We need a ball screw axis with two carriages that close and open about a fixed centre, driven by one motor. It goes to machine builders who centre, clamp or spread work. Each carriage travels 350 mm at 500 mm/s with 15 kg on it, and closed, the table centres should come within 240 mm of each other. Each jaw must hold 150 N continuously, acting up to 50 mm above its table, and repeat within 0.02 mm. The axis lies level behind a guard, in dust and light chips. If the control fails at full speed and load, it must stop without damage.

It has to drop onto an existing bed: two rows of M5, 68 mm apart, eleven a row at 100 mm pitch, bolted from above. Two 5 mm dowels sit in the motor-side row, 50 and 950 mm from the first bolt. Neighbouring stations leave 95 mm beyond the first bolts at the drive end and 90 mm beyond the last. Keep it under 85 mm from bed to table and 200 mm wide with motor and plugs, and under 12.5 kg so one person can place it. Each table takes six M6, three at 37.5 mm pitch in two rows 65 mm apart. The motor is the customers' standard 200 W, 200 V servo: 0.637 Nm, 1.91 peak, 3,000 rpm, 60 mm square, 77 long, pilot 50, four M5 on a 70 circle, shaft 14 × 30. They want 24 V NPN signals for both end limits, home, and one position they can set themselves. A broken limit lead must stop travel.

We'd build about 300 a year, for the middle of the market. We're a machining shop for linear motion parts. We have no special machine for finishing surfaces inside a metre-long body, and the volume only carries small, simple moulds.

## Design

## What the jaws and the bed demand

Positions are from the drive end of the base (x), its centre plane (y, toward the motor) and the bed (z).

- **Clamping:** two jaws at 150 N need 300 × 0.010 / (2π × 0.87) = 0.55 Nm at a 10 mm lead. The motor gives 0.637 Nm, about 347 N in all or 174 N a jaw. Its peak is 1,040 N.
- **Speed:** 500 mm/s at a 10 mm lead is 3,000 rpm, so the belt ratio must be 1:1.
- **Tilting:** the worst case is one jaw taking the whole peak. With the screw at z 42 and the jaw's force 50 mm above the table, at z 126.5, the lever is 84.5 mm: 1,040 × 0.0845 = 88 Nm.
- **Runaway:** both loaded carriages and the turning parts hold an estimated 8.6 J.

## Two carriages, one centre

| Choice | Taken | Rejected, and why |
|---|---|---|
| Opposed motion | one screw, half right-hand, half left-hand | two screws coupled in the middle: extra bearings to align and two threads to time |
| Motor | beside the base, by belt | in line: 25 mm to the base's end + 13 block + 30 shaft + 77 motor = 145 mm, against 95 free |
| Guide | steel tracks inside the base's channel | bought size 15 guides beside the nut: their 34 mm blocks put the rails over the bolt rows |
| Track finish | ground first, then bonded to gauge | ground in place: needs the special machine we lack |
| Cover | steel strip lifted through the carriages | bellows: the middle one folds from 776 to 76 mm, over ten to one |

The carriage centres stand 90 mm from the base's ends when open and 210 mm apart when closed. The base is therefore 2 × (90 + 350) + 210 = 1,090 mm long.

## A channel that holds tracks, nut and strip

The base is an aluminium extrusion, 82 mm wide. It weighs about 5 kg; the same section in steel would weigh over 14 kg and break the mass limit alone. Its shoulders take the bed screws, and T-slots in the top band take the sensor plates.

The ball rows lie at y ±23, z 18, below the nut. The nut's flange is trimmed to 42 × 31 mm to pass the 47.4 mm channel and its 44.8 mm throat. Each of four circuits has 50 balls of 3.969 mm, returning through a plastic tube in the carriage.

Leaving out the crowned track ends, about 19 balls a row carry the tilt over 81 mm. The outermost takes 88,000 / (2 × 19 × 81 / 6) = 171 N, or about 240 N at its 45° contact. The track is estimated to bear 920 N at 4,200 MPa.

Rails float in 0.1 mm of toughened epoxy while a setting bar holds their tracks to gauge, so seat errors go into the glue line.

## Screw, bearings and belt

The screw is 16 mm with a 13.4 mm root. Spreading work compresses it between the nuts, 797 mm apart when open. It buckles at π²EI/L² = 5.1 kN, against 520 N a jaw at peak, or 1,040 N if the far jaw works alone.

Whirling is less comfortable. If the nuts act as hinges, that span is critical at about 2,550 rpm; if they clamp the screw, at about 5,800. Even as hinges, 3,000 rpm lies 20% below critical once the carriages are 70 mm in from open. Further out, unless the nuts are shown to clamp, the screw needs a root of 13.4 × 3,750 / 2,550 = 19.7 mm, with larger nuts than the carriages' 28 mm bores take, or the buyer must accept 340 mm/s there.

Two 7001 angular contact bearings fix the drive end. They see the full 1,040 N only when one jaw meets the work alone. A 6000 bearing floats at the far end, because the base outgrows the screw by about 0.25 mm in 20 K. Two dowels align each block with the guide.

An HTD 5M belt, 15 mm wide, runs on two 24-tooth pulleys 85 mm apart: 2 × 85 + 24 × 5 = 290 mm, a stock length. Peak pull is 1.91 / 0.0191 = 100 N. The motor plate slides 2 mm each way to tension it.

## Keeping dirt out and stopping a runaway

The 0.15 mm strip lies on magnets and rises 7 mm through each carriage. At a 55 mm bend radius it sees 194,000 × 0.15 / 110 = 265 MPa. Felt pads wipe it, and nitrile seals wipe the rails.

Buffers meet the carriages, or at the middle their nuts, 3.5 mm past either end of the stroke. Eight share a stop, at about 100 N/mm each. They give 4.6 mm for 8.6 J, or 6.1 mm with the motor still pushing. The end covers then remain 2.9 mm from the strip clamps.

## Signals and leads

Three fork sensors on bent plates serve open limit, home and user position. The closing limit is an inductive sensor through the base wall, looking at the nut's steel flange from 0.6 mm. It switches 2 mm past the stroke. Both limits conduct while free, so a broken lead reads as a limit.

No cable moves. Power, encoder and each sensor have their own keyed plug on the bed.

## How the pieces are made at 300 a year

| Pieces | Material | Process and what it asks |
|---|---|---|
| Base, carriages | 6063-T6 | extruded; rail seats and locating faces milled |
| Rails | 100Cr6 | milled, hardened, ground; a root groove lets the wheel run out |
| End blocks, centre stop, motor plate, belt housing | 6061-T6 | milled; bearing bores and dowel holes in one set-up |
| Pulleys | 6061-T6 | turned, teeth milled, keyway broached |
| Retainer, spacer | C45 | turned, ground, blackened |
| Return caps, turn guides, strip guides, end covers | acetal | small moulds; draft on the deeper walls |
| Return tubes | acetal | sawn from tube, drilled |
| Cover strip, flag | 301 stainless | laser cut; strip edges polished |
| Retaining wires | 301 stainless | bent in one plane |
| Strip clamps, seal plates | 304 stainless | laser cut |
| Top covers, pulley flange | 5052-H32 | laser cut; covers countersunk |
| Sensor plates | DC01 | laser cut, bent, zinc plated |
| End seals, wiper pads | NBR, felt | die cut |

Motor, screw with nuts, bearings, balls, belt, sensors, buffers and plugs are bought.

## Assembly and service

1. Bond the rails, glue in the magnets and slide in the slot nuts.
2. Fill each carriage with balls; a wire keeps each row in while the carriage is off the base.
3. Push the carriages over the screw's ends, bolt them to their nuts and feed the set into the base.
4. Fit the centre stop, end blocks and fixed bearings.
5. Fit the motor plate, motor, pulley with belt, and housing.
6. Lay the strip, then fit the covers, sensors and leads.

One nipple a carriage greases the screw and both ball circuits. The fork sensors can be moved with the axis bolted down.

## Check against the brief

| Target | Verdict |
|---|---|
| 350 mm each; centres within 240 | met: 350, and 210 |
| 15 kg a carriage | met with the load centred: about 6 N a ball contact, against 920 N |
| 500 mm/s | open in the outer 70 mm (may whirl from 2,550 rpm); met further in |
| 150 N a jaw | to be tested: 174 N before the drag of seals and wipers |
| Repeat within 0.02 mm | to be tested, once the screw's order specifies the nuts' play |
| Under 85 high, 200 wide | met: 76.5, and 178 with plugs on the bed |
| 95 and 90 mm beyond the bolts | met: 84 and 79 |
| Under 12.5 kg | estimated 10.7; to be weighed |
| Bed, table and motor interfaces | bolts, table and motor met as drawn: 11 × 100 by 68, 3 × 37.5 by 65, pilot 50 and circle 70. Dowels open: in 20 K the base outgrows a steel bed by 0.2 mm over their 900 mm, so one round hole must become a slot |
| Four signals, safe on a broken limit lead | met for home and limits, which conduct while free; the user's position is open below 55 mm of closing |
| Runaway without damage | to be tested |
| Dust and light chips | to be tested |
| Mid-market cost | not costed |

Trade-offs I accept, but for the second and last, which stay open:

- The limits switch only 1 to 1.5 mm before the buffers, so a fast overrun always ends in them.
- The user's position sensor arrives parked beyond the flag's reach and does nothing until it is set. Its nuts must stand between the bed screws' heads, and it cannot mark the first 55 mm of closing. The buyer hasn't yet said whether that serves; if not, the far carriage needs a flag too, for which it has the seat.
- Two bed screws lie under sensor plates, which must come off first.
- Steel rails bonded into aluminium load the glue as the axis warms; the shear at the rails' ends must be worked out before release, and this needs a heat test.

design.py (build123d, millimetres) builds the pieces and their assembly, and ends with product, the parts list, where each made piece names the folder of its shop programs. Its other words: bodies: what moves as one, the first standing still; joins: how the copies of a body hold; joints: a tree, each at 0 in the pose drawn; flexible: thin and springy; stops: copies that meet at the end of a range; couples: gears, screws, belts and cables; cables: drawn only; order: each copy with the way it comes from, and how far; show: about six seconds of the product at work; stands: false if it is held, hung or bolted down; mounted: what a wall, door or bench holds; bends: pressed aside as the other moves; in_place: wound, tied or threaded where it sits; carries: the load of its use; yearly: how many are made in a year; spec: the ratings, loads, sizes and flows of such a product; drives: what moves each axis; tools: tool points with their payload; unit: two parts of one bought reducer or screw. Part 1 of 2:

FILE: design.py
"""Twin-carriage ball screw axis, size 80: screw 16 x 10 right and left hand, stroke 2 x 350, folded 200 W servo."""
import math

from build123d import *


# Threads and fits
PITCH = {2.5: 0.45, 3: 0.5, 4: 0.7, 5: 0.8, 6: 1}
TAP_DRILL = {2.5: 2.05, 3: 2.5, 4: 3.3, 5: 4.2, 6: 5}
CLEAR = {2.5: 2.9, 3: 3.4, 4: 4.5, 5: 5.5}
LEAD_IN, EDGE_BREAK, PRESS, SLIP = 0.5, 0.3, 0.02, 0.01
M4_SINK_D, M4_SINK, DRILL_POINT = 8, 4.5, 0.3

# The axis
STROKE, OVERTRAVEL, LEAD = 350, 3.5, 10
AXIS_Z, MOTOR_Y = 42, 85
OPEN_X = 90  # from each end of the base to the middle of its carriage

# Base
BASE_L, BASE_W, SHOULDER_Z, SHOULDER_CHAMFER = 1090, 82, 36, 1.5
NECK_W, BAND_W, BAND_Z, BAND_CHAMFER = 55, 57, 52.5, 0.5
FLANK_Z, FLANK_DEPTH = (9, 22.5), 1.5
SLOT_Z, SLOT_MOUTH, SLOT_LIP, SLOT_H, SLOT_DEPTH = 57.5, 3.4, 1.5, 5.8, 4.3  # T-slot for DIN 562 M3 nuts
FIX_FIRST, FIX_PITCH, FIX_COUNT, FIX_ROWS = 25, 100, 11, 68
CHANNEL_W, THROAT_W, MOUTH_W, LIP_Z = 47.4, 44.8, 37, 58.5
FLOOR_Z, FLOOR_SLOPE, TROUGH_W, TROUGH_Z, RELIEF_W, RELIEF_H = 9, 3, 36.4, 7.5, 16, 1.5
MAGNET_Y, MAGNET_W, MAGNET_T, MAGNET_PLAY = 21.3, 3, 1.5, 0.2
PIN_HOLES, PIN_D, PIN_DEPTH = [(x, FIX_ROWS / 2) for x in (75, 975)], 5, 8  # 5 H7 for the machine's dowels
FIX_HOLES = [(FIX_FIRST + k * FIX_PITCH, s * FIX_ROWS / 2) for s in (-1, 1) for k in range(FIX_COUNT)]
END_SCREWS, END_THREAD = [(s * 34.5, z) for s in (-1, 1) for z in (7.5, 29.5)], 10
END_DOWELS, END_DOWEL_D, END_DOWEL_L, END_DOWEL_PROUD, END_DOWEL_DEPTH = [(s * 28, 26) for s in (-1, 1)], 4, 14, 6, 7.5  # they put each bearing on the guide's axis
MIDDLE_X = BASE_L / 2
CARRIAGE_X = (OPEN_X, BASE_L - OPEN_X)

# Cover strip: it lies flat on its magnets and is lifted through each carriage
STRIP_Z, STRIP_W, STRIP_SEAT_W, STRIP_SEAT_H = 62, 50, 50.6, 0.3
STRIP_T = 0.15  # the waves bend it to 265 MPa, and take 4 N at each toe
LIFT, WAVE_R, WAVE_ANGLE, WAVE_TOE = 7, 55, 19, 60.5
CLAMP_X, CLAMP_W, CLAMP_T, CLAMP_R, CLAMP_PITCH, CLAMP_THREAD = 5.5, 10, 1.5, 2.5, 30, 7.5
STRIP_SLOT_L = 6  # slots under the far clamp let the strip's length be set
STRIP_INSET = CLAMP_X - CLAMP_W / 2
BASE_H, STRIP_TOP = STRIP_Z + STRIP_SEAT_H, STRIP_Z + STRIP_T
WAVE_SLOPE = (LIFT - 2 * WAVE_R * (1 - math.cos(math.radians(WAVE_ANGLE)))) / math.sin(math.radians(WAVE_ANGLE))
WAVE_CREST = WAVE_TOE - 2 * WAVE_R * math.sin(math.radians(WAVE_ANGLE)) - WAVE_SLOPE * math.cos(math.radians(WAVE_ANGLE))
CLAMP_HOLES = [(x, s * CLAMP_PITCH / 2) for x in (CLAMP_X, BASE_L - CLAMP_X) for s in (-1, 1)]

# Ball guide
BALL_D, BALLS, ROW_Y, ROW_Z, RETURN_Y, WAY_D = 3.969, 50, 23, 18, 14, 4.4  # 5/32 inch balls
TUBE_D, TUBE_PLAY, TUBE_SHORT = 6, 0.1, 0.4  # the unloaded balls return through acetal tubes, which slide into their bores
TUBE_GRIP, TUBE_LAND = 0.07, 9  # one short land, round the grease riser, grips and seals each tube: about 350 N to press
TRACK_STOCK = 0.2  # left on each flank of a track, which is ground after hardening, as are the rail's back, face and edges
RAIL_W, RAIL_T, RAIL_GAP, RAIL_SHORT, BOND = 7.5, 3.9, 1, 0.2, 0.1  # BOND: the glue line behind and beside a rail
BASE_RAIL_SHORT = 2  # the long rails keep their sawn ends and grow in hardening; they end clear of both blocks
ARCH_R, CONTACT_R, CONTACT_ANGLE = 2.15, 2, 45  # Gothic arch of 0.54 ball diameters: 920 N a contact at 4200 MPa, and 375 Nm of pitch on a carriage
TRACK_RELIEF_W, BASE_RELIEF, CARRIAGE_RELIEF = 1.5, 3.05, 2.4  # round groove at the arch's root, and its depth from the balls' centres; the base's takes scoops and retaining wire
MOUTH_L, MOUTH_FLARE, CROWN_L, CROWN = 1.5, 0.3, 6, 0.02  # each track opens at its ends, so that a ball takes its load gradually
ARCH_CENTRE = ((ARCH_R - CONTACT_R) * math.cos(math.radians(CONTACT_ANGLE)), (ARCH_R - CONTACT_R) * math.sin(math.radians(CONTACT_ANGLE)))
# The balls are graded at assembly to a light preload; they are drawn at one size, with play
TURN_Y, TURN_R = (ROW_Y + RETURN_Y) / 2, (ROW_Y - RETURN_Y) / 2
RAIL_BACK = RAIL_GAP / 2 + RAIL_T
SEAT_W, SEAT_FLOOR = RAIL_W + 2 * BOND, RAIL_BACK + BOND
CAP_L, CAP_W, CAP_H, CAP_WEB, CAP_INNER, CAP_SLOPE = 8.5, 46.4, 9.2, 3, 10.5, (3.5, 4.5)
CAP_SCREW_Y, CAP_BOSS_D, CAP_PILOT_D, CAP_PILOT_L, CAP_THREAD = 5.5, 7, 5.4, 1.5, 8
# A scoop fills the base's track, and its tongue runs in the root's groove: the tip lies outside the balls, which meet the turn's wall at 17 degrees
SCOOP_X, SCOOP_Y, SCOOP_TONGUE, SCOOP_H, SCOOP_KNEE = (1.6, 7), 25.3, 1.1, 3.4, 23.4
WIRE_D, WIRE_R, WIRE_SLOT_W, WIRE_SLOT, HOOK_Y, HOOK_L, HOOK_ANGLE = 0.6, 1, 0.8, 0.7, 13.8, 1.2, 40  # a wire keeps each row in while its carriage is off the base
WIRE_X, WIRE_Y = CAP_L - WIRE_SLOT + WIRE_D / 2, SCOOP_Y + WIRE_D / 2
TURN_GUIDE_R, TURN_GUIDE_H, MOULD_PLAY, MOULD_R, DRAFT = 3.7, 6, 0.1, 0.8, 1
SEAL_T, SEAL_SQUEEZE, SEAL_H, SEAL_CORNER, SEAL_LIP, SEAL_HOLE_D, SEAL_PLATE_T, SEAL_PLATE_W = 1.5, 0.3, 13.6, 2, 0.15, 6.7, 1, 45
SEAL_PLATE_X = CAP_L + SEAL_T - SEAL_SQUEEZE

# Carriage
TABLE_L, TABLE_W, TABLE_UNDER, TABLE_Z = 93, 80, 63, 76.5
PAD_L, PAD_W, PAD_PITCH, PAD_ROWS, PAD_PROUD, PAD_PLAY = 16, 13, 37.5, 65, 1, 0.3
TOP_COVER_T, COVER_SINK_D = 2, 5.8  # thick enough for its countersinks
DECK_Z, PASSAGE_W = TABLE_Z - PAD_PROUD - TOP_COVER_T, PAD_ROWS - PAD_W
WEB_Z, WEB_L, GUIDE_SEAT_Z, WEB_R = 68, 56, 61, 4.5
SLIDER_Z, SLIDER_W, SLIDER_CHAMFER, SLIDER_STEP_Z, BODY_W, BODY_Z, STEM_W = 11, 44.6, 2, 25, 42.6, 57.5, 35
NUT_D, NUT_L, NUT_SEAT_L, CHAMBER_D = 28, 29.5, 30, 18
NUT_FLANGE_D, NUT_FLANGE_W, NUT_FLANGE_H, NUT_FLANGE_T, NUT_PCD, NUT_THREAD = 48, 42, 31, 10, 38, 10
FLAG_W, FLAG_T, FLAG_Z, FLAG_R, FLAG_SCREW_Z, FLAG_THREAD = 17, 1, (52, 70), 1.5, 66.5, 6
FLAG_PITCH = 10.5  # the screws clear the middle pad's thread
FLAG_SEAT_W, FLAG_SEAT_Z, FLAG_SEAT_R = 20, 70.5, 2
GREASE_X, GREASE_Z, PORT_W, PORT_DEPTH, NIPPLE_THREAD = -13, 65.5, 7, 5, 5
RISER_D, RISER_TOP, FEED_Z, JET_D, PLUG_THREAD = 4.8, 66.5, 28.5, 1.5, 7.5  # closed grease ways; three like jets feed the screw and both ball returns
EAR_W, EAR_T, EAR_PLAY = 9.6, 3, 0.2
GUIDE_L, GUIDE_T, SKID_W, SKID_PITCH = 15.5, 2.5, 2.5, 16
PEG_X, PEG_Y, PEG_D, PEG_L, PEG_PLAY = 35, 9, 3, 4, 0.2
NOSE_X, NOSE_W, NOSE_R, NOSE_Z, COVER_ROOT_W, COVER_ROOT_Z, COVER_WALL = 67, 70, 4, 70, 79, 75, 2
NOTCH_W, NOTCH_Z = 46, 65
WIPER_W, WIPER_H, WIPER_SQUEEZE, WIPER_RIB, WIPER_RIB_Z, WIPER_GRIP = 6, 6.4, 0.4, 1.5, 64.5, 0.6  # quarter-inch felt
SHOE_PLAY, SHOE_R = 0.1, 0.6  # the rib behind the wiper reaches down as a shoe, which lays the strip on its magnets
PADS = [(k * PAD_PITCH, s * PAD_ROWS / 2) for s in (-1, 1) for k in (-1, 0, 1)]
COVER_SCREWS = [(k * PAD_PITCH / 2, s * PAD_ROWS / 2) for s in (-1, 1) for k in (-1, 1)]
PEGS = [(k * PEG_X, s * PEG_Y) for k in (-1, 1) for s in (-1, 1)]
NUT_SCREWS = [(NUT_PCD / 2 * math.cos(math.radians(a)), NUT_PCD / 2 * math.sin(math.radians(a))) for a in (30, 150, 210, 330)]
GREASE_PLUGS = [(GREASE_X, -BODY_W / 2, z) for z in (FEED_Z, AXIS_Z)]
WIPER_X = NOSE_X - COVER_WALL - WIPER_W / 2

# End blocks, bearings and stops
DRIVE_T, DRIVE_W, DRIVE_Z, DRIVE_CHAMFER, BLOCK_CHAMFER, BLOCK_R = 13, 64, (0.5, 71.5), 2, 1, 1.5
FAR_T, FAR_Z, FAR_ROOT, ENTRY_L, ENTRY_Z, ENTRY_DEPTH = 14, 1.5, 1.5, 6.5, (53, 60.6), 4.5
TONGUE_L, TONGUE_W, TONGUE_Z, TONGUE_R = 20, 36.4, 25, 1
FIXED_BORE, FIXED_D, FLOAT_BORE, FLOAT_D, BEARING_W, SHOULDER_D = 12, 28, 10, 26, 8, 23  # 7001 and 6000
FLOAT_X, FLOAT_DEPTH, CIRCLIP_D, CIRCLIP_T = 1078, 21, 9.6, 1  # DIN 471
BEARING_PROUD = 0.7  # the pair stands out of its seat even at its least width (ISO 492), so that the retainer clamps it
RETAINER_D, RETAINER_T, RETAINER_PCD, RETAINER_THREAD = 42, 4, 35, 7.5
SPACER_D, SPACER_BORE, SPACER_L, LOCKNUT_AF, LOCKNUT_L = 16, 12.1, 4.5, 19, 8
# An overrun at full speed and load, 8.6 J, squeezes the buffers of the end blocks or the centre stop (100 N/mm each) 4.6 mm, or 6.1 with the motor pushing; the noses have 9 to the strip clamps
BUFFER_D, BUFFER_STUD, BUFFER_THREAD, BUFFER_PITCH = 8, 6, 7.5, (26, 25)
BUFFERS = [(a * BUFFER_PITCH[0] / 2, AXIS_Z + b * BUFFER_PITCH[1] / 2) for b in (-1, 1) for a in (-1, 1)]
STOP_W, STOP_Z, STOP_SLOT_W, STOP_SLOT_Z, STOP_THREAD, STOP_BRIDGE_PITCH = 36, 58.5, 18, 51, 11, 13
FIXED_X, FIXED_DEPTH = -DRIVE_T - BEARING_PROUD, 2 * BEARING_W - BEARING_PROUD
BUFFER_L = OPEN_X - OVERTRAVEL - TABLE_L / 2 - TONGUE_L
STOP_L = 2 * (MIDDLE_X - OPEN_X - STROKE - OVERTRAVEL - TABLE_L / 2 - NUT_FLANGE_T - BUFFER_L)
STOP_LEG_Y = (STOP_W + STOP_SLOT_W) / 4
STOP_BUFFERS = [(s * y, z) for y, z in ((STOP_LEG_Y, AXIS_Z), (STOP_BRIDGE_PITCH / 2, AXIS_Z + BUFFER_PITCH[1] / 2)) for s in (-1, 1)]  # on legs and bridge; they meet a nut's flange between its screws
RETAINER_SCREWS = [(RETAINER_PCD / 2 * c, RETAINER_PCD / 2 * s) for c, s in ((1, 0), (0, 1), (-1, 0), (0, -1))]

# Ball screw
SCREW_D, SCREW_BALL, SCREW_ROOT, THREAD_TURNS, SCREW_END_D = 16, 3.2, 13.4, 52, 10

# Belt drive
PLATE_T, HOUSING_L, HOUSING_Y, HOUSING_H, HOUSING_CHAMFER = 10, 36, (-31.5, 115), 62, 2
HOUSING_WALL, HOUSING_R, HOUSING_LUG_Y, HOUSING_LUG_H, HOUSING_THREAD = 3, 6.5, (29, 55), 9, 10
TENSION, PLATE_SCREW_PITCH, PLATE_SINK_W, PLATE_SINK, PLATE_WINDOW = 2, (44, 48), 9.2, 5.3, 43
DOWEL_D, DOWEL_L, DOWEL_PLAY, DOWEL_DEPTH = 3, 14, 0.1, 6
PLATE_SCREWS = [(a * PLATE_SCREW_PITCH[0] / 2, b * PLATE_SCREW_PITCH[1] / 2) for a in (-1, 1) for b in (-1, 1)]  # a key reaches them past the belt
HOUSING_SCREWS, DOWELS = [(48, s * 26) for s in (-1, 1)], [(35, s * 26) for s in (-1, 1)]
TEETH, BELT_PITCH, PITCH_LINE, BELT_W, BELT_BACK, BELT_X = 24, 5, 0.57, 15, 1.7, -36  # HTD 5M
GROOVE_R, GROOVE_DEPTH, TIP_R, BELT_TOOTH_R = 1.6, 2.2, 0.4, 1.45
PULLEY_W, FLANGE_D, FLANGE_T, RING_T, HUB_D, HUB_L = 16, 42, 1.5, 1, 26, 9
SEAT_D, RING_PLAY, SWAGE_D, SWAGE_BORE, SWAGE_T = 30, 0.3, 32, 27, 0.5
KEYS, KEY_L = {14: (5, 3, 2.3), 10: (3, 1.8, 1.4)}, 16  # DIN 6885 by shaft: width, depth in shaft, depth in hub
PITCH_R = TEETH * BELT_PITCH / 2 / math.pi
PULLEY_R = PITCH_R - PITCH_LINE
PULLEY_BACK, PULLEY_FACE = -PULLEY_W / 2 - FLANGE_T - HUB_L, PULLEY_W / 2 + RING_T
SET_SCREW_Z = PULLEY_BACK + HUB_L / 2
PLATE_X = -DRIVE_T - PLATE_T

# Servo motor, 60 mm frame: pilot 50, four M5 on a 70 circle, shaft 14 x 30
MOTOR_W, MOTOR_L, MOTOR_FLANGE_T, MOTOR_BODY_L, MOTOR_CORNER = 60, 77, 7, 58, 3.5
MOTOR_PILOT_D, MOTOR_PILOT_L, MOTOR_PCD, MOTOR_SHAFT_D, MOTOR_SHAFT_L = 50, 3, 70, 14, 30
MOTOR_FLUTE, ENCODER_FLUTE = [(30, 19), (23, 19.3)], [(30, 12.5), (27, 12.5), (22.5, 15.5), (22.3, 19)]
MOTOR_TIE, MOTOR_TIE_D, MOTOR_TIE_L, MOTOR_TIE_KEY = (27.2, 17), 5.5, 5, 2.5
POWER_X, POWER_PAD, POWER_PLUG = 39.5, (17, 5.5, 34), (11, 7, 16)
ENCODER_X, ENCODER_PLUG = 68, (14, 7, 16)
ROTOR_D, ROTOR_X = 28, (12, 44)
MOTOR_SCREWS = [(MOTOR_PCD / 2 * math.cos(math.radians(a)), MOTOR_PCD / 2 * math.sin(math.radians(a))) for a in (45, 135, 225, 315)]

# Fork sensors (EE-SX674 pattern) and their plates
SENSOR_Y, SENSOR_L, SENSOR_W, SENSOR_H, SENSOR_GAP, SENSOR_BODY_H, SENSOR_FOOT_H, SENSOR_POST = -39.5, 22.2, 13.6, 15.5, 5, 6.2, 3, (7, 14)
SENSOR_HOLE_X, SENSOR_HOLE_PITCH, PLUG, CONTACT, CONTACT_PITCH = 3.5, 7, (6, 12, 4.5), (5, 0.8, 0.4), 2.54
POST_CHAMFER, LAMP_X, LAMP, LAMP_PROUD = 0.8, 18, (2.5, 4.5), 0.3
SHELF_L, SHELF_T, SHELF_Z, SHELF_EDGE, SHELF_TOP, SHELF_R, SHELF_SPARE_X, SHELF_HOLE_D = 53, 1.5, 44, -46.5, 61, 1, 3, 3.2
# Open limit, home, and a position sensor for the user: it is delivered parked at the far end, and can be set along the T-slot to where the carriages are to slow down for the work
SHELVES = [(63, -1), (116.2, 1), (1026, 1)]  # middle of each plate, and the way its sensor's plug points
NUT_M3_AF, NUT_M3_H = 5.5, 2.4  # ISO 4032, under the plates
SHELF_SCREW_X = SHELF_L / 2 - SENSOR_HOLE_X
SHELF_HOLES = [(a * x, SENSOR_Y + b * SENSOR_HOLE_PITCH / 2) for x in (SHELF_SCREW_X, SHELF_SPARE_X) for a in (-1, 1) for b in (-1, 1)]

# Closing limit: an inductive sensor in the motor-side wall looks at the flank of the right-hand nut's flange
LIMIT_D, LIMIT_PITCH, LIMIT_L, LIMIT_THREAD, LIMIT_TAIL_D, LIMIT_LEAD_D, LIMIT_LEAD_R = 5, 0.5, 30, 25, 4.4, 2.9, 10
LIMIT_PAST, LIMIT_GAP, LIMIT_Z = 2, 0.6, 31  # how far past the stroke it switches, its gap to the flange, and its height
LIMIT_NUT_AF, LIMIT_NUT_H = 8, 2.5  # ISO 4035
LIMIT_X = OPEN_X + STROKE + LIMIT_PAST + TABLE_L / 2 + NUT_FLANGE_T
LIMIT_AT, LIMIT_FACE, LIMIT_WALL = (LIMIT_X, BASE_W / 2, LIMIT_Z), NUT_FLANGE_W / 2 + LIMIT_GAP, (BASE_W - CHANNEL_W) / 2

# Leads: each ends in a keyed plug of its own, on the machine's bed behind the base
SENSOR_LEAD_D, LEAD_R, LEAD_PITCH, LEAD_LOOP = 2.2, 7, 2.3, 17
CLIP_AT, CLIP_BORE, CLIP_T, CLIP_W, CLIP_DROP = (140, BASE_W / 2, 28), 4.8, 1, 9, 8
M12_PLUG, M8_PLUG = (15, 45, 12), (10, 33, 8)  # diameter, length, thread
POWER_END, ENCODER_END, SENSOR_ENDS = (60, 123.5), (105, 68), [(185, y) for y in (48, 59, 70)]
LIMIT_END = (LIMIT_X + 2 * LIMIT_LEAD_R, LIMIT_FACE + LIMIT_L + LIMIT_LEAD_R)
EARTH_AT, EARTH_WASHER_T, FLANK_THREAD, LUG_T = (80, BASE_W / 2 - FLANK_DEPTH, 15), 1, 8.5, 0.8

LOW, HIGH = (Align.CENTER, Align.CENTER, Align.MIN), (Align.CENTER, Align.CENTER, Align.MAX)
X, Y, Z = Vector(1, 0, 0), Vector(0, 1, 0), Vector(0, 0, 1)
SIDES = (-1, 1)


def facing(point, way):
    """A place at point whose z axis points that way."""
    return Plane(origin=point, z_dir=way).location


def drill(points, way, d, depth):
    """Holes that go depth into a face which looks that way."""
    with Locations(*[facing(p, way) for p in points]):
        Cylinder(d / 2, depth, align=HIGH, mode=Mode.SUBTRACT)


def core_depth(size, depth):
    return depth + 2 * PITCH[size]


def tap(points, way, size, depth):
    """Blind threads, with the core hole under them."""
    drill(points, way, size, depth)
    drill(points, way, TAP_DRILL[size], core_depth(size, depth))


def sink(points, way, d, by=LEAD_IN):
    """A 45 degree chamfer at the mouth of holes of diameter d."""
    with Locations(*[facing(p, way) for p in points]):
        Cone(d / 2, d / 2 + by, by, align=HIGH, mode=Mode.SUBTRACT)


def both_sides(half):
    """A symmetric outline from its right half."""
    return half + [(-u, v) for u, v in reversed(half)]


def span(u, v, r=0, mode=Mode.ADD):
    """A rectangle between two pairs of limits."""
    with Locations((sum(u) / 2, sum(v) / 2)):
        if r:
            RectangleRounded(abs(u[1] - u[0]), abs(v[1] - v[0]), r, mode=mode)
        else:
            Rectangle(abs(u[1] - u[0]), abs(v[1] - v[0]), mode=mode)


def about(width, middle=0):
    return middle - width / 2, middle + width / 2


# ---------------------------------------------------------------- base and guide

def base_outline(stock=0):
    """stock: what the extrusion has left on its underside and in its rail seats."""
    side, neck, band, wall = BASE_W / 2, NECK_W / 2, BAND_W / 2, CHANNEL_W / 2
    magnet, mouth, room, rail = about(MAGNET_W + MAGNET_PLAY, MAGNET_Y), about(SLOT_MOUTH, SLOT_Z), about(SLOT_H, SLOT_Z), about(SEAT_W - 2 * stock, ROW_Z)
    underside = [(RELIEF_W / 2 - RELIEF_H, RELIEF_H), (RELIEF_W / 2 + stock, -stock), (side, -stock)]
    flank = [(side, FLANK_Z[0]), (side - FLANK_DEPTH, FLANK_Z[0]), (side - FLANK_DEPTH, FLANK_Z[1]), (side, FLANK_Z[1]),
             (side, SHOULDER_Z - SHOULDER_CHAMFER), (side - SHOULDER_CHAMFER, SHOULDER_Z), (neck, SHOULDER_Z), (neck, BAND_Z), (band, BAND_Z)]
    t_slot = [(band, mouth[0]), (band - SLOT_LIP, mouth[0]), (band - SLOT_LIP, room[0]), (band - SLOT_DEPTH, room[0]),
              (band - SLOT_DEPTH, room[1]), (band - SLOT_LIP, room[1]), (band - SLOT_LIP, mouth[1]), (band, mouth[1])]
    top = [(band, BASE_H - BAND_CHAMFER), (band - BAND_CHAMFER, BASE_H), (STRIP_SEAT_W / 2, BASE_H), (STRIP_SEAT_W / 2, STRIP_Z), (magnet[1], STRIP_Z),
           (magnet[1], STRIP_Z - MAGNET_T), (magnet[0], STRIP_Z - MAGNET_T), (magnet[0], STRIP_Z), (MOUTH_W / 2, STRIP_Z), (MOUTH_W / 2, LIP_Z)]
    throat = [(THROAT_W / 2, LIP_Z), (THROAT_W / 2, BAND_Z), (wall, BAND_Z - wall + THROAT_W / 2)]
    groove = [(wall, rail[1]), (ROW_Y + SEAT_FLOOR - stock, rail[1]), (ROW_Y + SEAT_FLOOR - stock, rail[0]), (wall, rail[0])]
    floor = [(wall, FLOOR_Z + FLOOR_SLOPE), (wall - FLOOR_SLOPE, FLOOR_Z), (TROUGH_W / 2, FLOOR_Z), (TROUGH_W / 2, TROUGH_Z)]
    return both_sides(underside + flank + t_slot + top + throat + groove + floor)


def make_base():
    with BuildPart() as base:
        with BuildSketch(Plane.YZ):
            Polygon(*base_outline(), align=None)
        extrude(amount=BASE_L, dir=X)
        drill([(x, y, SHOULDER_Z) for x, y in FIX_HOLES], Z, CLEAR[5], SHOULDER_Z)
        drill([(x, y, 0) for x, y in PIN_HOLES], -Z, PIN_D, PIN_DEPTH)
        for x, way in ((0, -X), (BASE_L, X)):
            tap([(x, y, z) for y, z in END_SCREWS], way, 4, END_THREAD)
            dowels = [(x, y, z) for y, z in END_DOWELS]
            drill(dowels, way, END_DOWEL_D + SLIP, END_DOWEL_DEPTH)
            with Locations(*[facing(Vector(p) - way * END_DOWEL_DEPTH, way) for p in dowels]):
                Cone(0, END_DOWEL_D / 2, DRILL_POINT * END_DOWEL_D, align=HIGH, mode=Mode.SUBTRACT)
            sink(dowels, way, END_DOWEL_D + SLIP, EDGE_BREAK)
        stop_screws = [(MIDDLE_X, s * STOP_LEG_Y, 0) for s in SIDES]
        drill(stop_screws, -Z, CLEAR[4], TROUGH_Z)
        drill(stop_screws, -Z, M4_SINK_D, M4_SINK)
        tap([CLIP_AT, EARTH_AT], Y, 4, FLANK_THREAD)
        drill([LIMIT_AT], Y, LIMIT_D, LIMIT_WALL)
    return base.part


def track_line(length, crown):
    """(x, radius) of a flank from end to end: mouth, crowning, and the straight between them."""
    half = [(length / 2 - CROWN_L, ARCH_R)] if crown else []
    half += [(length / 2 - MOUTH_L, ARCH_R + crown), (length / 2, ARCH_R + MOUTH_FLARE)]
    return [(-x, r) for x, r in reversed(half)] + half


def rail(length, relief, crown=0):
    """Along x, about the middle of its ball row; the track looks up. Each flank is an arc about a centre that lies beyond the balls' own."""
    with BuildPart() as track:
        for s, mode in zip(SIDES, (Mode.ADD, Mode.INTERSECT)):
            centre = (0, s * ARCH_CENTRE[1], ARCH_CENTRE[0])
            with BuildSketch(Plane(centre, x_dir=X, z_dir=-Y)) as flank:
                Polygon((-length / 2, 0), *track_line(length, crown), (length / 2, 0), align=None)
            revolve(flank.sketch, Axis(centre, X), mode=mode)
    with BuildPart() as part:
        with BuildSketch(Plane.YZ):
            span(about(RAIL_W), (-RAIL_BACK, -RAIL_GAP / 2))
            SlotOverall(2 * relief, TRACK_RELIEF_W, rotation=90, mode=Mode.SUBTRACT)
        extrude(amount=length / 2, both=True)
        chamfer(part.edges().filter_by(Axis.Y).group_by(Axis.Z)[-1], EDGE_BREAK)
        add(track.part, mode=Mode.SUBTRACT)
    return part.part


def make_base_rail():
    return rail(BASE_L - BASE_RAIL_SHORT, BASE_RELIEF)


def make_carriage_rail():
    return rail(TABLE_L - RAIL_SHORT, CARRIAGE_RELIEF, CROWN)


def wave_points():
    """The strip's underside from the crest to the toe: (distance from the carriage's middle, height) where arcs and slope meet."""
    a = math.radians(WAVE_ANGLE)
    run, fall = WAVE_R * math.sin(a), WAVE_R * (1 - math.cos(a))
    return [(WAVE_CREST, STRIP_Z + LIFT), (WAVE_CREST + run, STRIP_Z + LIFT - fall), (WAVE_TOE - run, STRIP_Z + fall), (WAVE_TOE, STRIP_Z)]


def make_cover_strip():
    """Of full-hard strip, which is magnetic. Flat when free; drawn with the waves that the carriages give it"""
    a = math.radians(WAVE_ANGLE)
    with BuildPart() as strip:
        with BuildSketch(Plane.XZ):
            with BuildLine():
                for up in (0, STRIP_T):
                    last = (STRIP_INSET, STRIP_Z + up)
                    for middle in CARRIAGE_X:
                        for s in SIDES:
                            crest, upper, lower, toe = [(middle + s * (u + up * math.sin(t)), z + up * math.cos(t)) for (u, z), t in zip(wave_points(), (0, a, a, 0))]
                            Line(last, toe if s < 0 else crest)
                            TangentArc(crest, upper, tangent=(s, 0))
                            Line(upper, lower)
                            TangentArc(toe, lower, tangent=(-s, 0))
                            last = crest if s < 0 else toe
                    Line(last, (BASE_L - STRIP_INSET, STRIP_Z + up))
                for x in (STRIP_INSET, BASE_L - STRIP_INSET):
                    Line((x, STRIP_Z), (x, STRIP_TOP))
            make_face()
        extrude(amount=STRIP_W / 2, both=True)
        drill([(x, y, STRIP_TOP) for x, y in CLAMP_HOLES if x < MIDDLE_X], Z, CLEAR[3], STRIP_T)
        with BuildSketch(Plane.XY.offset(STRIP_Z)):
            with Locations(*[(x, y) for x, y in CLAMP_HOLES if x > MIDDLE_X]):
                SlotOverall(STRIP_SLOT_L, CLEAR[3])
        extrude(amount=STRIP_T, mode=Mode.SUBTRACT)
    return strip.part


def make_strip_clamp():
    with BuildPart() as clamp:
        with BuildSketch():
            RectangleRounded(CLAMP_W, STRIP_W, CLAMP_R)
            with GridLocations(0, CLAMP_PITCH, 1, 2):
                Circle(CLEAR[3] / 2, mode=Mode.SUBTRACT)
        extrude(amount=CLAMP_T)
    return clamp.part


# ---------------------------------------------------------------- carriage

def carriage_outline(stock=0):
    """stock: what the extrusion has left on its pads and in its rail seats."""
    slider, body, edge, seat = SLIDER_W / 2, BODY_W / 2, (PAD_ROWS + PAD_W) / 2, about(SEAT_W - 2 * stock, ROW_Z)
    groove = [(slider, seat[0]), (ROW_Y - SEAT_FLOOR + stock, seat[0]), (ROW_Y - SEAT_FLOOR + stock, seat[1]), (slider, seat[1])]
    return both_sides([(slider - SLIDER_CHAMFER, SLIDER_Z), (slider, SLIDER_Z + SLIDER_CHAMFER), *groove, (slider, SLIDER_STEP_Z), (body, SLIDER_STEP_Z + slider - body),
                       (body, BODY_Z), (STEM_W / 2, BODY_Z), (STEM_W / 2, TABLE_UNDER), (TABLE_W / 2, TABLE_UNDER), (TABLE_W / 2, DECK_Z),
                       (edge, DECK_Z), (edge, TABLE_Z + stock), (PASSAGE_W / 2, TABLE_Z + stock), (PASSAGE_W / 2, WEB_Z)])


def land_depth(end):
    """From that end of the carriage to the land that grips the return tubes."""
    return (TABLE_L - TUBE_LAND) / 2 - end * GREASE_X


def make_carriage():
    side = -TABLE_W / 2
    with BuildPart() as carriage:
        with BuildSketch(Plane.YZ):
            Polygon(*carriage_outline(), align=None)
            with Locations((0, AXIS_Z)):
                Circle(CHAMBER_D / 2, mode=Mode.SUBTRACT)
            with Locations(*[(s * RETURN_Y, ROW_Z) for s in SIDES]):
                Circle((TUBE_D - TUBE_GRIP) / 2, mode=Mode.SUBTRACT)
        extrude(amount=TABLE_L / 2, both=True)
        # Table: six pads, seats for the end covers' ears and the strip guides
        with BuildSketch(Plane.XY.offset(DECK_Z)):
            Rectangle(TABLE_L, TABLE_W)
            with GridLocations(PAD_PITCH, 0, 3, 1):
                Rectangle(PAD_L, TABLE_W, mode=Mode.SUBTRACT)
        extrude(amount=TABLE_Z - DECK_Z, mode=Mode.SUBTRACT)
        with BuildSketch(Plane.XY.offset(DECK_Z)):
            with GridLocations(PAD_PITCH, 0, 2, 1):
                SlotCenterToCenter(PAD_ROWS, EAR_W + 2 * EAR_PLAY, rotation=90)
        extrude(amount=-EAR_T, mode=Mode.SUBTRACT)
        with BuildSketch(Plane.XY.offset(GUIDE_SEAT_Z)):
            for s in SIDES:
                span((s * WEB_L / 2, s * TABLE_L), about(PASSAGE_W), WEB_R)
        extrude(amount=WEB_Z - GUIDE_SEAT_Z, mode=Mode.SUBTRACT)
        drill([(x, y, TABLE_Z) for x, y in PADS], Z, 6, TABLE_Z - TABLE_UNDER)
        drill([(x, y, DECK_Z) for x, y in COVER_SCREWS], Z, 2.5, DECK_Z - TABLE_UNDER)
        drill([(x, y, GUIDE_SEAT_Z) for x, y in PEGS], Z, PEG_D, PEG_L + LEAD_IN)
        # Either end takes a nut and a return cap
        for s in SIDES:
            x = s * TABLE_L / 2
            drill([(x, 0, AXIS_Z)], s * X, NUT_D, NUT_SEAT_L)
            sink([(x, 0, AXIS_Z)], s * X, NUT_D)
            returns = [(x, k * RETURN_Y, ROW_Z) for k in SIDES]
            drill(returns, s * X, TUBE_D + TUBE_PLAY, land_depth(s))
            sink(returns, s * X, TUBE_D + TUBE_PLAY, EDGE_BREAK)
            tap([(x, y, AXIS_Z + z) for y, z in NUT_SCREWS], s * X, 4, NUT_THREAD)
            caps = [(x, k * CAP_SCREW_Y, ROW_Z) for k in SIDES]
            tap(caps, s * X, 3, CAP_THREAD + CAP_PILOT_L)
            drill(caps, s * X, CAP_PILOT_D + MOULD_PLAY, CAP_PILOT_L + MOULD_PLAY)
        # Flag seat and grease port
        with BuildSketch(Plane.XZ.offset(-side)):
            span(about(FLAG_SEAT_W), (FLAG_Z[0], FLAG_SEAT_Z), FLAG_SEAT_R)
        extrude(amount=-FLAG_T, mode=Mode.SUBTRACT)
        with BuildSketch(Plane.XZ.offset(-side)):
            with Locations((GREASE_X, GREASE_Z - PORT_W / 2)):
                SlotCenterToCenter(PORT_W, PORT_W, rotation=90)
        extrude(amount=-PORT_DEPTH, mode=Mode.SUBTRACT)
        tap([(s * FLAG_PITCH / 2, side + FLAG_T, FLAG_SCREW_Z) for s in SIDES], -Y, 2.5, FLAG_THREAD)
        port = [(GREASE_X, side + PORT_DEPTH, GREASE_Z)]
        drill(port, -Y, 3, NIPPLE_THREAD)
        # Grease ways: the return tubes shut the two risers from below, and plugs the cross holes
        drill(port, -Y, TAP_DRILL[3], -side - PORT_DEPTH - RETURN_Y)
        for y, top in ((-RETURN_Y, RISER_TOP), (RETURN_Y, FEED_Z + RISER_D / 2)):
            drill([(GREASE_X, y, SLIDER_Z)], -Z, RISER_D, top - SLIDER_Z)
        feed, jet = GREASE_PLUGS
        drill(GREASE_PLUGS, -Y, 4, PLUG_THREAD)
        drill([feed], -Y, TAP_DRILL[4], BODY_W / 2 + RETURN_Y)
        drill([jet], -Y, JET_D, BODY_W / 2)
    return carriage.part


def make_return_tube():
    """Along x; its jet looks up into a riser of the carriage."""
    with BuildPart() as tube:
        with BuildSketch(Plane.YZ):
            Circle(TUBE_D / 2)
            Circle(WAY_D / 2, mode=Mode.SUBTRACT)
        extrude(amount=(TABLE_L - TUBE_SHORT) / 2, both=True)
        drill([(GREASE_X, 0, TUBE_D / 2)], Z, JET_D, TUBE_D / 2)
    return tube.part


def scoop_section():
    tongue, lobe = SCOOP_TONGUE / 2, SCOOP_H / 2
    half = [(ROW_Y - 1, lobe), (SCOOP_KNEE, lobe), (SCOOP_KNEE + lobe - tongue, tongue), (SCOOP_Y, tongue)]
    with BuildSketch(Plane.YZ.offset(SCOOP_X[0])) as section:
        Polygon(*[(y, -z) for y, z in half], *reversed(half), align=None)
        mirror(about=Plane.YZ)
    return section.sketch


def scoops():
    with BuildPart() as fingers:
        extrude(scoop_section(), amount=SCOOP_X[1] - SCOOP_X[0], taper=DRAFT, dir=X)
    return fingers.part


def cap_relief():
    """What is left out between the two turns, so that the walls stay even."""
    knee = CAP_L - CAP_SLOPE[0]
    with BuildPart() as relief:
        with BuildSketch(Plane.YX) as plan:
            Polygon(*both_sides([(CAP_INNER, CAP_WEB), (CAP_INNER + MOULD_PLAY, knee), (CAP_INNER + CAP_SLOPE[1], CAP_L)]), align=None)
            fillet(plan.vertices().group_by(Axis.Y)[0], MOULD_R)
        extrude(amount=CAP_H, both=True)
    return relief.part


def make_return_cap():
    """Its back lies on x = 0, at the height of the balls."""
    with BuildPart() as cap:
        with BuildSketch(Plane.YZ):
            Rectangle(CAP_W, CAP_H)
        extrude(amount=CAP_L, taper=DRAFT)
        add(cap_relief(), mode=Mode.SUBTRACT)
        add(scoops())
        with BuildSketch(Plane.YZ.offset(CAP_L - WIRE_SLOT)):
            Rectangle(2 * SCOOP_Y, WIRE_SLOT_W)
        extrude(amount=WIRE_SLOT, mode=Mode.SUBTRACT)
        with BuildSketch(Plane.YZ.offset(CAP_WEB)):
            with GridLocations(2 * CAP_SCREW_Y, 0, 2, 1):
                Circle(CAP_BOSS_D / 2)
        extrude(amount=SEAL_PLATE_X - CAP_WEB, taper=DRAFT)
        fillet([e for e in cap.edges().filter_by(GeomType.CIRCLE) if math.isclose(e.radius, CAP_BOSS_D / 2)], MOULD_R / 2)
        with BuildSketch(Plane.YZ):
            with GridLocations(2 * CAP_SCREW_Y, 0, 2, 1):
                Circle(CAP_PILOT_D / 2)
        extrude(amount=-CAP_PILOT_L)
        drill([(0, s * CAP_SCREW_Y, 0) for s in SIDES], X, CLEAR[3], CAP_PILOT_L)
        with BuildSketch(Plane.YZ):
            with GridLocations(2 * CAP_SCREW_Y, 0, 2, 1):
                Circle(CLEAR[3] / 2)
        extrude(amount=SEAL_PLATE_X, taper=-DRAFT, mode=Mode.SUBTRACT)
        with Locations(*[(0, s * TURN_Y, 0) for s in SIDES]):
            Torus(TURN_R, WAY_D / 2, major_angle=180, rotation=(0, 0, -90), align=None, mode=Mode.SUBTRACT)
            Cylinder(TURN_R, WAY_D, 180, rotation=(0, 0, -90), align=(None, None, Align.CENTER), mode=Mode.SUBTRACT)
            Cylinder(TURN_GUIDE_R + MOULD_PLAY, TURN_GUIDE_H + MOULD_PLAY, 180, rotation=(0, 0, -90), align=(None, None, Align.CENTER), mode=Mode.SUBTRACT)
    return cap.part


def make_turn_guide():
    with BuildPart() as guide:
        with BuildSketch(Plane.YZ) as section:
            span((-TURN_GUIDE_R, 0), about(TURN_GUIDE_H))
            chamfer(section.vertices().group_by(Axis.X)[0], EDGE_BREAK)
            with Locations((-TURN_R, 0)):
                Circle(WAY_D / 2, mode=Mode.SUBTRACT)
        revolve(axis=Axis.Z, revolution_arc=180)
    return guide.part


def wire_corners():
    """From hook to hook, in the carriage's coordinates at the height of the balls."""
    x, a = TABLE_L / 2 + WIRE_X, math.radians(HOOK_ANGLE)
    return both_sides([(x - HOOK_L * math.sin(a), HOOK_Y - HOOK_L * math.cos(a)), (x, HOOK_Y), (x, WIRE_Y)])


def make_retaining_wire():
    """It runs clear of the balls in the root of the base's track. Its legs spring into the slots of both caps, where the end seals shut them in."""
    with BuildPart() as wire:
        with BuildLine() as line:
            FilletPolyline(*wire_corners(), radius=WIRE_R)
        with BuildSketch(Plane(line.wire() @ 0, z_dir=line.wire() % 0)):
            Circle(WIRE_D / 2)
        sweep()
    return wire.part


def seal_outline(width):
    return both_sides([(width / 2 - SEAL_CORNER, -SEAL_H / 2), (width / 2, SEAL_CORNER - SEAL_H / 2), (width / 2, SEAL_H / 2 - SEAL_CORNER), (width / 2 - SEAL_CORNER, SEAL_H / 2)])


def make_end_seal():
    """Its edges and lobes press on the base rails and wipe them."""
    with BuildPart() as seal:
        with BuildSketch():
            Polygon(*seal_outline(2 * ROW_Y + RAIL_GAP + 2 * SEAL_LIP), align=None)
            with GridLocations(2 * ROW_Y, 0, 2, 1):
                Circle(CONTACT_R + SEAL_LIP)
                SlotOverall(2 * BASE_RELIEF, TRACK_RELIEF_W)
            with GridLocations(2 * CAP_SCREW_Y, 0, 2, 1):
                Circle(SEAL_HOLE_D / 2, mode=Mode.SUBTRACT)
        extrude(amount=SEAL_T)
    return seal.part


def make_seal_plate():
    with BuildPart() as plate:
        with BuildSketch():
            Polygon(*seal_outline(SEAL_PLATE_W), align=None)
            with GridLocations(2 * CAP_SCREW_Y, 0, 2, 1):
                Circle(CLEAR[3] / 2, mode=Mode.SUBTRACT)
        extrude(amount=SEAL_PLATE_T)
    return plate.part


def make_strip_guide():
    """Three skids carry the strip. Two pegs locate the guide, and the strip keeps it down. In the carriage's coordinates."""
    length = (WEB_L / 2 + MOULD_PLAY, WEB_L / 2 + MOULD_PLAY + GUIDE_L)
    crest, upper, lower, _ = wave_points()
    with BuildPart() as guide:
        with BuildSketch(Plane.XY.offset(GUIDE_SEAT_Z)):
            span(length, about(STEM_W))
        extrude(amount=LIFT + GUIDE_T, taper=DRAFT)
        with BuildSketch(Plane.XY.offset(GUIDE_SEAT_Z + GUIDE_T)):
            with Locations(*[(sum(length) / 2, s * SKID_PITCH / 2) for s in SIDES]):
                Rectangle(2 * GUIDE_L, SKID_PITCH - SKID_W)
        extrude(amount=LIFT, taper=-DRAFT, mode=Mode.SUBTRACT)
        fillet(guide.edges().filter_by(Axis.X).group_by(Axis.Z)[1], MOULD_R)
        with BuildSketch(Plane.XZ):
            with BuildLine():
                TangentArc(crest, upper, tangent=(1, 0))
                beyond = Vector(lower) + Vector(lower) - Vector(upper)
                Polyline(upper, beyond, (beyond.X, TABLE_Z), (crest[0], TABLE_Z), crest)
            make_face()
        extrude(amount=STEM_W, both=True, mode=Mode.SUBTRACT)
        with Locations(*[(x, y, GUIDE_SEAT_Z) for x, y in PEGS if x > 0]):
            Cylinder((PEG_D - PEG_PLAY) / 2, PEG_L, align=HIGH)
        chamfer(guide.edges().group_by(Axis.Z)[0], LEAD_IN)
    return guide.part


def nose(wall=0):
    """The end cover's sloping body, or with wall the room under it. In the carriage's coordinates."""
    root, tip = TABLE_L / 2, NOSE_X - wall
    back = root + wall
    with BuildPart() as body:
        with BuildSketch(Plane.XY.offset(TABLE_UNDER)) as plan:
            Polygon((back, wall - COVER_ROOT_W / 2), (tip, wall + 1 - NOSE_W / 2), (tip, NOSE_W / 2 - 1 - wall), (back, COVER_ROOT_W / 2 - wall), align=None)
            fillet(plan.vertices().group_by(Axis.X)[-1], NOSE_R - wall)
        extrude(amount=TABLE_Z - TABLE_UNDER, taper=DRAFT)
        split(bisect_by=Plane((root, 0, COVER_ROOT_Z - wall), z_dir=(COVER_ROOT_Z - NOSE_Z, 0, NOSE_X - root)), keep=Keep.BOTTOM)
        if wall == COVER_WALL:
            fillet(body.edges() - body.edges().group_by(Axis.Z)[0], MOULD_R)
    return body.part


def cover_tongue():
    """The tongue that reaches under the top cover, with the two ears that its screws hold."""
    with BuildSketch(Plane.XY.offset(DECK_Z - EAR_T)) as tongue:
        span((PAD_PITCH / 2, TABLE_L / 2 + 1), about(PASSAGE_W - 2 * EAR_PLAY))
        with Locations((PAD_PITCH / 2, 0)):
            SlotCenterToCenter(PAD_ROWS, EAR_W, rotation=90)
    return tongue.sketch


def make_end_cover():
    wiper_top, shoe = STRIP_TOP + WIPER_H - WIPER_SQUEEZE, STRIP_TOP + SHOE_PLAY
    with BuildPart() as cover:
        add(nose())
        add(nose(COVER_WALL), mode=Mode.SUBTRACT)
        # Way in for the strip, and the wiper's pocket
        with BuildSketch(Plane.XY.offset(TABLE_UNDER)):
            span((TABLE_L / 2 - 1, TABLE_L / 2 + 2 * COVER_WALL), about(PASSAGE_W))
        extrude(amount=DECK_Z - EAR_T - TABLE_UNDER, taper=DRAFT, mode=Mode.SUBTRACT)
        with BuildSketch(Plane.XY.offset(WIPER_RIB_Z)):
            span((WIPER_X - WIPER_W / 2 - WIPER_RIB, NOSE_X - COVER_WALL / 2), about(NOTCH_W + 2 * WIPER_RIB))
        ribs = extrude(amount=TABLE_Z - WIPER_RIB_Z, taper=-DRAFT, mode=Mode.PRIVATE)
        add(ribs & nose(COVER_WALL / 4))
        with BuildSketch(Plane.XY.offset(WIPER_RIB_Z)):
            span((WIPER_X - WIPER_W / 2 - WIPER_RIB, WIPER_X - WIPER_W / 2), about(NOTCH_W + 2 * WIPER_RIB))
        extrude(amount=shoe - WIPER_RIB_Z, taper=DRAFT)
        fillet(cover.edges().group_by(Axis.Z)[0].filter_by(Axis.Y), SHOE_R)
        with BuildSketch(Plane.XY.offset(WIPER_RIB_Z)):
            span(about(WIPER_W, WIPER_X), about(NOTCH_W))
        extrude(amount=wiper_top - WIPER_RIB_Z, taper=DRAFT, mode=Mode.SUBTRACT)
        with BuildSketch(Plane.XY.offset(TABLE_UNDER)):
            span((WIPER_X, NOSE_X + 1), about(NOTCH_W))
        extrude(amount=NOTCH_Z - TABLE_UNDER, taper=DRAFT, mode=Mode.SUBTRACT)
        extrude(cover_tongue(), amount=EAR_T)
        drill([(x, y, DECK_Z) for x, y in COVER_SCREWS if x > 0], Z, CLEAR[2.5], EAR_T)
    return cover.part


def make_wiper_pad():
    """Drawn at its free size: its pocket squeezes it onto the strip."""
    with BuildPart() as pad:
        Box(WIPER_W + WIPER_GRIP, NOTCH_W + WIPER_GRIP, WIPER_H, align=LOW)
    return pad.part


def make_top_cover():
    with BuildPart() as cover:
        with BuildSketch():
            Rectangle(TABLE_L, PASSAGE_W - 2 * PAD_PLAY)
            with GridLocations(PAD_PITCH, 0, 2, 1):
                RectangleRounded(PAD_PITCH - PAD_L - 2 * PAD_PLAY, TABLE_W, LEAD_IN)
        extrude(amount=TOP_COVER_T)
        holes = [(x, y, TOP_COVER_T) for x, y in COVER_SCREWS]
        drill(holes, Z, CLEAR[2.5], TOP_COVER_T)
        sink(holes, Z, CLEAR[2.5], (COVER_SINK_D - CLEAR[2.5]) / 2)
    return cover.part


def make_flag():
    """Flat, about the middle between its screws."""
    with BuildPart() as flag:
        with BuildSketch():
            span(about(FLAG_W), [z - FLAG_SCREW_Z for z in FLAG_Z], FLAG_R)
            with GridLocations(FLAG_PITCH, 0, 2, 1):
                Circle(CLEAR[2.5] / 2, mode=Mode.SUBTRACT)
        extrude(amount=FLAG_T)
    return flag.part


# ---------------------------------------------------------------- end blocks and stops

def drive_block_face():
    side, neck, (low, top) = BASE_W / 2, DRIVE_W / 2, DRIVE_Z
    with BuildSketch() as face:
        Polygon(*both_sides([(side, low), (side, SHOULDER_Z - BLOCK_CHAMFER), (side - BLOCK_CHAMFER, SHOULDER_Z), (neck, SHOULDER_Z),
                             (neck, top - DRIVE_CHAMFER), (neck - DRIVE_CHAMFER, top)]), align=None)
        fillet([v for v in face.vertices() if abs(v.X) == neck and v.Y == SHOULDER_Z], BLOCK_R)
    return face.sketch

def far_block_face():
    side, neck, band = BASE_W / 2, NECK_W / 2, BAND_W / 2
    with BuildSketch() as face:
        Polygon(*both_sides([(side, FAR_Z), (side, SHOULDER_Z - BLOCK_CHAMFER), (side - BLOCK_CHAMFER, SHOULDER_Z), (neck + FAR_ROOT, SHOULDER_Z), (neck, SHOULDER_Z + FAR_ROOT),
                             (neck, BAND_Z - FAR_ROOT), (band, BAND_Z), (band, BASE_H - BAND_CHAMFER), (band - BAND_CHAMFER, BASE_H)]), align=None)
    return face.sketch


def end_block(face, thickness):
    """What both blocks share: x = 0 lies on the base's end, and the tongue that enters the channel points to +x."""
    with BuildPart() as block:
        extrude(Plane.YZ * face, amount=thickness, dir=-X)
        with BuildSketch(Plane.YZ):
            span(about(TONGUE_W), (TONGUE_Z, STRIP_Z), TONGUE_R)
        extrude(amount=TONGUE_L)
        chamfer(block.edges().group_by(Axis.X)[-1] + block.edges().group_by(Axis.X)[0], LEAD_IN)
        screws = [(-thickness, y, z) for y, z in END_SCREWS]
        drill(screws, -X, CLEAR[4], thickness)
        drill(screws, -X, M4_SINK_D, thickness - DRIVE_T + M4_SINK)
        drill([(0, y, z) for y, z in END_DOWELS], X, END_DOWEL_D - PRESS, thickness)
        tap([(TONGUE_L, y, z) for y, z in BUFFERS], X, 4, BUFFER_THREAD)
        tap([(CLAMP_X, s * CLAMP_PITCH / 2, STRIP_Z) for s in SIDES], Z, 3, CLAMP_THREAD)
    return block.part


def make_drive_block():
    mouth = [(-DRIVE_T, 0, AXIS_Z)]
    with BuildPart() as block:
        add(end_block(drive_block_face(), DRIVE_T))
        drill(mouth, -X, SHOULDER_D, DRIVE_T + TONGUE_L)
        drill(mouth, -X, FIXED_D, FIXED_DEPTH)
        sink(mouth, -X, FIXED_D)
        tap([(-DRIVE_T, y, AXIS_Z + z) for y, z in RETAINER_SCREWS], -X, 3, RETAINER_THREAD)
        drill([(-DRIVE_T, y, AXIS_Z + z) for y, z in PLATE_SCREWS], -X, 5, DRIVE_T)
    return block.part


def make_far_block():
    mouth = [(TONGUE_L, 0, AXIS_Z)]
    with BuildPart() as block:
        add(end_block(far_block_face(), FAR_T))
        drill(mouth, X, FLOAT_D, FLOAT_DEPTH)
        sink(mouth, X, FLOAT_D)
        # The slot nuts go in here
        with BuildSketch(Plane.YZ):
            for s in SIDES:
                span((s * (BAND_W / 2 - ENTRY_DEPTH), s * BASE_W / 2), ENTRY_Z, BLOCK_R)
        extrude(amount=-ENTRY_L, mode=Mode.SUBTRACT)
    return block.part


def make_bearing_retainer():
    with BuildPart() as retainer:
        with BuildSketch():
            Circle(RETAINER_D / 2)
            Circle(SHOULDER_D / 2, mode=Mode.SUBTRACT)
        extrude(amount=RETAINER_T)
        chamfer(retainer.edges().group_by(Axis.Z)[-1], LEAD_IN)
        drill([(x, y, RETAINER_T) for x, y in RETAINER_SCREWS], Z, CLEAR[3], RETAINER_T)
    return retainer.part


def make_bearing_spacer():
    with BuildPart() as spacer:
        with BuildSketch():
            Circle(SPACER_D / 2)
            Circle(SPACER_BORE / 2, mode=Mode.SUBTRACT)
        extrude(amount=SPACER_L)
        chamfer(spacer.edges().group_by(Axis.Z)[-1], EDGE_BREAK)
    return spacer.part


def make_centre_stop():
    """A saddle over the screw's plain middle; its legs stand in the trough of the base."""
    with BuildPart() as stop:
        with BuildSketch(Plane.YZ):
            span(about(STOP_W), (TROUGH_Z, STOP_Z))
            span(about(STOP_SLOT_W), (0, STOP_SLOT_Z), mode=Mode.SUBTRACT)
        extrude(amount=STOP_L / 2, both=True)
        tap([(0, s * STOP_LEG_Y, TROUGH_Z) for s in SIDES], -Z, 4, STOP_THREAD)
        for end in SIDES:
            tap([(end * STOP_L / 2, y, z) for y, z in STOP_BUFFERS], end * X, 4, BUFFER_THREAD)
    return stop.part


# ---------------------------------------------------------------- belt drive: z lies along the screw, toward the base

def housing_face():
    with BuildSketch() as face:
        span(HOUSING_Y, about(HOUSING_H))
        chamfer(face.vertices(), HOUSING_CHAMFER)
    return face.sketch


def make_motor_plate():
    motor = [(MOTOR_Y, 0, PLATE_T)]
    with BuildPart() as plate:
        extrude(housing_face(), amount=PLATE_T)
        drill(motor, Z, MOTOR_PILOT_D, PLATE_T)
        sink(motor, Z, MOTOR_PILOT_D)
        drill([(MOTOR_Y + u, v, PLATE_T) for u, v in MOTOR_SCREWS], Z, 5, PLATE_T)
        # The plate slides on its four screws to tension the belt
        with BuildSketch():
            SlotCenterToCenter(2 * TENSION, PLATE_WINDOW)
            with Locations(*PLATE_SCREWS):
                SlotCenterToCenter(2 * TENSION, CLEAR[5])
        extrude(amount=PLATE_T, mode=Mode.SUBTRACT)
        with BuildSketch():
            with Locations(*PLATE_SCREWS):
                SlotCenterToCenter(2 * TENSION, PLATE_SINK_W)
        extrude(amount=PLATE_SINK, mode=Mode.SUBTRACT)
        screws = [(u, v, PLATE_T) for u, v in HOUSING_SCREWS]
        drill(screws, Z, CLEAR[4], PLATE_T)
        drill(screws, Z, M4_SINK_D, M4_SINK)
        drill([(u, v, PLATE_T) for u, v in DOWELS], Z, DOWEL_D - PRESS, PLATE_T)
    return plate.part


def housing_room():
    top = HOUSING_H / 2
    with BuildSketch() as room:
        span((0, MOTOR_Y), about(HOUSING_H - 2 * HOUSING_LUG_H))
        span((HOUSING_Y[0] + HOUSING_WALL, HOUSING_LUG_Y[0]), about(2 * (top - HOUSING_WALL)), HOUSING_R)
        span((HOUSING_LUG_Y[1], HOUSING_Y[1] - HOUSING_WALL), about(2 * (top - HOUSING_WALL)), HOUSING_R)
    return room.sketch


def make_belt_housing():
    with BuildPart() as housing:
        extrude(housing_face(), amount=-HOUSING_L)
        chamfer(housing.edges().group_by(Axis.Z)[0], HOUSING_CHAMFER)
        extrude(housing_room(), amount=HOUSING_WALL - HOUSING_L, mode=Mode.SUBTRACT)
        tap([(u, v, 0) for u, v in HOUSING_SCREWS], Z, 4, HOUSING_THREAD)
        drill([(u, v, 0) for u, v in DOWELS], Z, DOWEL_D + DOWEL_PLAY, DOWEL_DEPTH)
    return housing.part


def pulley_teeth():
    with BuildSketch() as teeth:
        Circle(PULLEY_R)
        with PolarLocations(PULLEY_R - GROOVE_DEPTH + GROOVE_R + BELT_PITCH / 2, TEETH):
            SlotCenterToCenter(BELT_PITCH, 2 * GROOVE_R, mode=Mode.SUBTRACT)
        fillet([v for v in teeth.vertices() if math.hypot(v.X, v.Y) > PULLEY_R - 0.01], TIP_R)
    return teeth.sketch


def pulley(bore, lip_d=0, lip_h=0):
    """About the middle of the belt, the hub toward -z and the keyway toward +x. A lip holds a loose flange."""
    key, _, depth = KEYS[bore]
    with BuildPart() as part:
        extrude(pulley_teeth(), amount=PULLEY_W / 2, both=True)
        for d, low, high in ((HUB_D, PULLEY_BACK, PULLEY_BACK + HUB_L), (FLANGE_D, PULLEY_BACK + HUB_L, -PULLEY_W / 2), (SEAT_D, PULLEY_W / 2, PULLEY_FACE)):
            with Locations((0, 0, low)):
                Cylinder(d / 2, high - low, align=LOW)
        chamfer(part.edges().group_by(Axis.Z)[0], LEAD_IN)
        if lip_h:
            with BuildSketch(Plane.XY.offset(PULLEY_FACE)):
                Circle(lip_d / 2)
                Circle(SWAGE_BORE / 2, mode=Mode.SUBTRACT)
            extrude(amount=lip_h)
        drill([(0, 0, PULLEY_FACE)], Z, bore, PULLEY_FACE - PULLEY_BACK)
        sink([(0, 0, PULLEY_FACE)], Z, bore)
        sink([(0, 0, PULLEY_BACK)], -Z, bore)
        with BuildSketch():
            span((0, bore / 2 + depth), about(key))
        extrude(amount=-PULLEY_BACK, both=True, mode=Mode.SUBTRACT)
        for way in (-X, Y):
            drill([way * HUB_D / 2 + Z * SET_SCREW_Z], way, 4, HUB_D / 2)
    return part.part


def make_motor_pulley():
    """Open toward the housing, so that the belt slides on and off."""
    return pulley(MOTOR_SHAFT_D)


def make_screw_pulley():
    """Its two flanges guide the belt; the lip is drawn swaged."""
    return pulley(SCREW_END_D, SWAGE_D, SWAGE_T)


def make_pulley_flange():
    with BuildPart() as flange:
        with BuildSketch():
            Circle(FLANGE_D / 2)
            Circle((SEAT_D + RING_PLAY) / 2, mode=Mode.SUBTRACT)
        extrude(amount=RING_T)
    return flange.part


# ---------------------------------------------------------------- sensors

def make_sensor_plate():
    wall = -BAND_W / 2
    with BuildPart() as plate:
        with BuildSketch(Plane.YZ) as section:
            span((SHELF_EDGE, wall), (SHELF_Z - SHELF_T, SHELF_Z))
            span((wall - SHELF_T, wall), (SHELF_Z - SHELF_T, SHELF_TOP))
            fillet([v for v in section.vertices() if (v.X, v.Y) == (wall - SHELF_T, SHELF_Z)], SHELF_R)
            fillet([v for v in section.vertices() if (v.X, v.Y) == (wall, SHELF_Z - SHELF_T)], SHELF_R + SHELF_T)
        extrude(amount=SHELF_L / 2, both=True)
        fillet(plate.edges().filter_by(Axis.Z).group_by(Axis.Y)[0] + plate.edges().filter_by(Axis.Y).group_by(Axis.Z)[-1], SHELF_R)
        drill([(x, y, SHELF_Z) for x, y in SHELF_HOLES], Z, SHELF_HOLE_D, SHELF_T)
        drill([(s * SHELF_SCREW_X, wall - SHELF_T, SLOT_Z) for s in SIDES], -Y, CLEAR[3], SHELF_T)
    return plate.part


# ---------------------------------------------------------------- bought units

def turned(*steps):
    """A round part along z from (diameter, from, to) steps."""
    with BuildPart() as part:
        for d, low, high in steps:
            with Locations((0, 0, low)):
                Cylinder(d / 2, high - low, align=LOW)
    return part.part


def keyseat(shaft, z):
    width, depth, _ = KEYS[shaft]
    with BuildSketch(Plane.YZ.offset(shaft / 2 - depth)) as seat:
        with Locations((0, z)):
            SlotOverall(KEY_L, width, rotation=90)
    return seat.sketch


def make_key(shaft):
    with BuildPart() as key:
        extrude(keyseat(shaft, 0), amount=KEYS[shaft][0])
    return key.part


SCREW_TIP, SCREW_STEP, SCREW_SHOULDER = BELT_X + PULLEY_BACK, BELT_X + PULLEY_FACE, FIXED_X + 2 * BEARING_W
LOCKNUT_X = FIXED_X - SPACER_L
SCREW_KEY_X, MOTOR_KEY_X = (SCREW_TIP + SCREW_STEP) / 2, -DRIVE_T - MOTOR_SHAFT_L + KEY_L / 2 + 2


def screw_lead():
    """One lead of the screw, with its right-hand ball track."""
    with BuildPart() as track:
        with BuildLine():
            path = Helix(LEAD, 3 * LEAD, (SCREW_ROOT + SCREW_BALL) / 2, center=(0, 0, -LEAD))
        with BuildSketch(Plane(path @ 0, z_dir=path % 0)):
            Circle(SCREW_BALL / 2)
        sweep(is_frenet=True)
    with BuildPart() as length:
        Cylinder(SCREW_D / 2, LEAD, align=LOW, rotation=(0, 0, 90))
        add(track.part, mode=Mode.SUBTRACT)
    return length.part
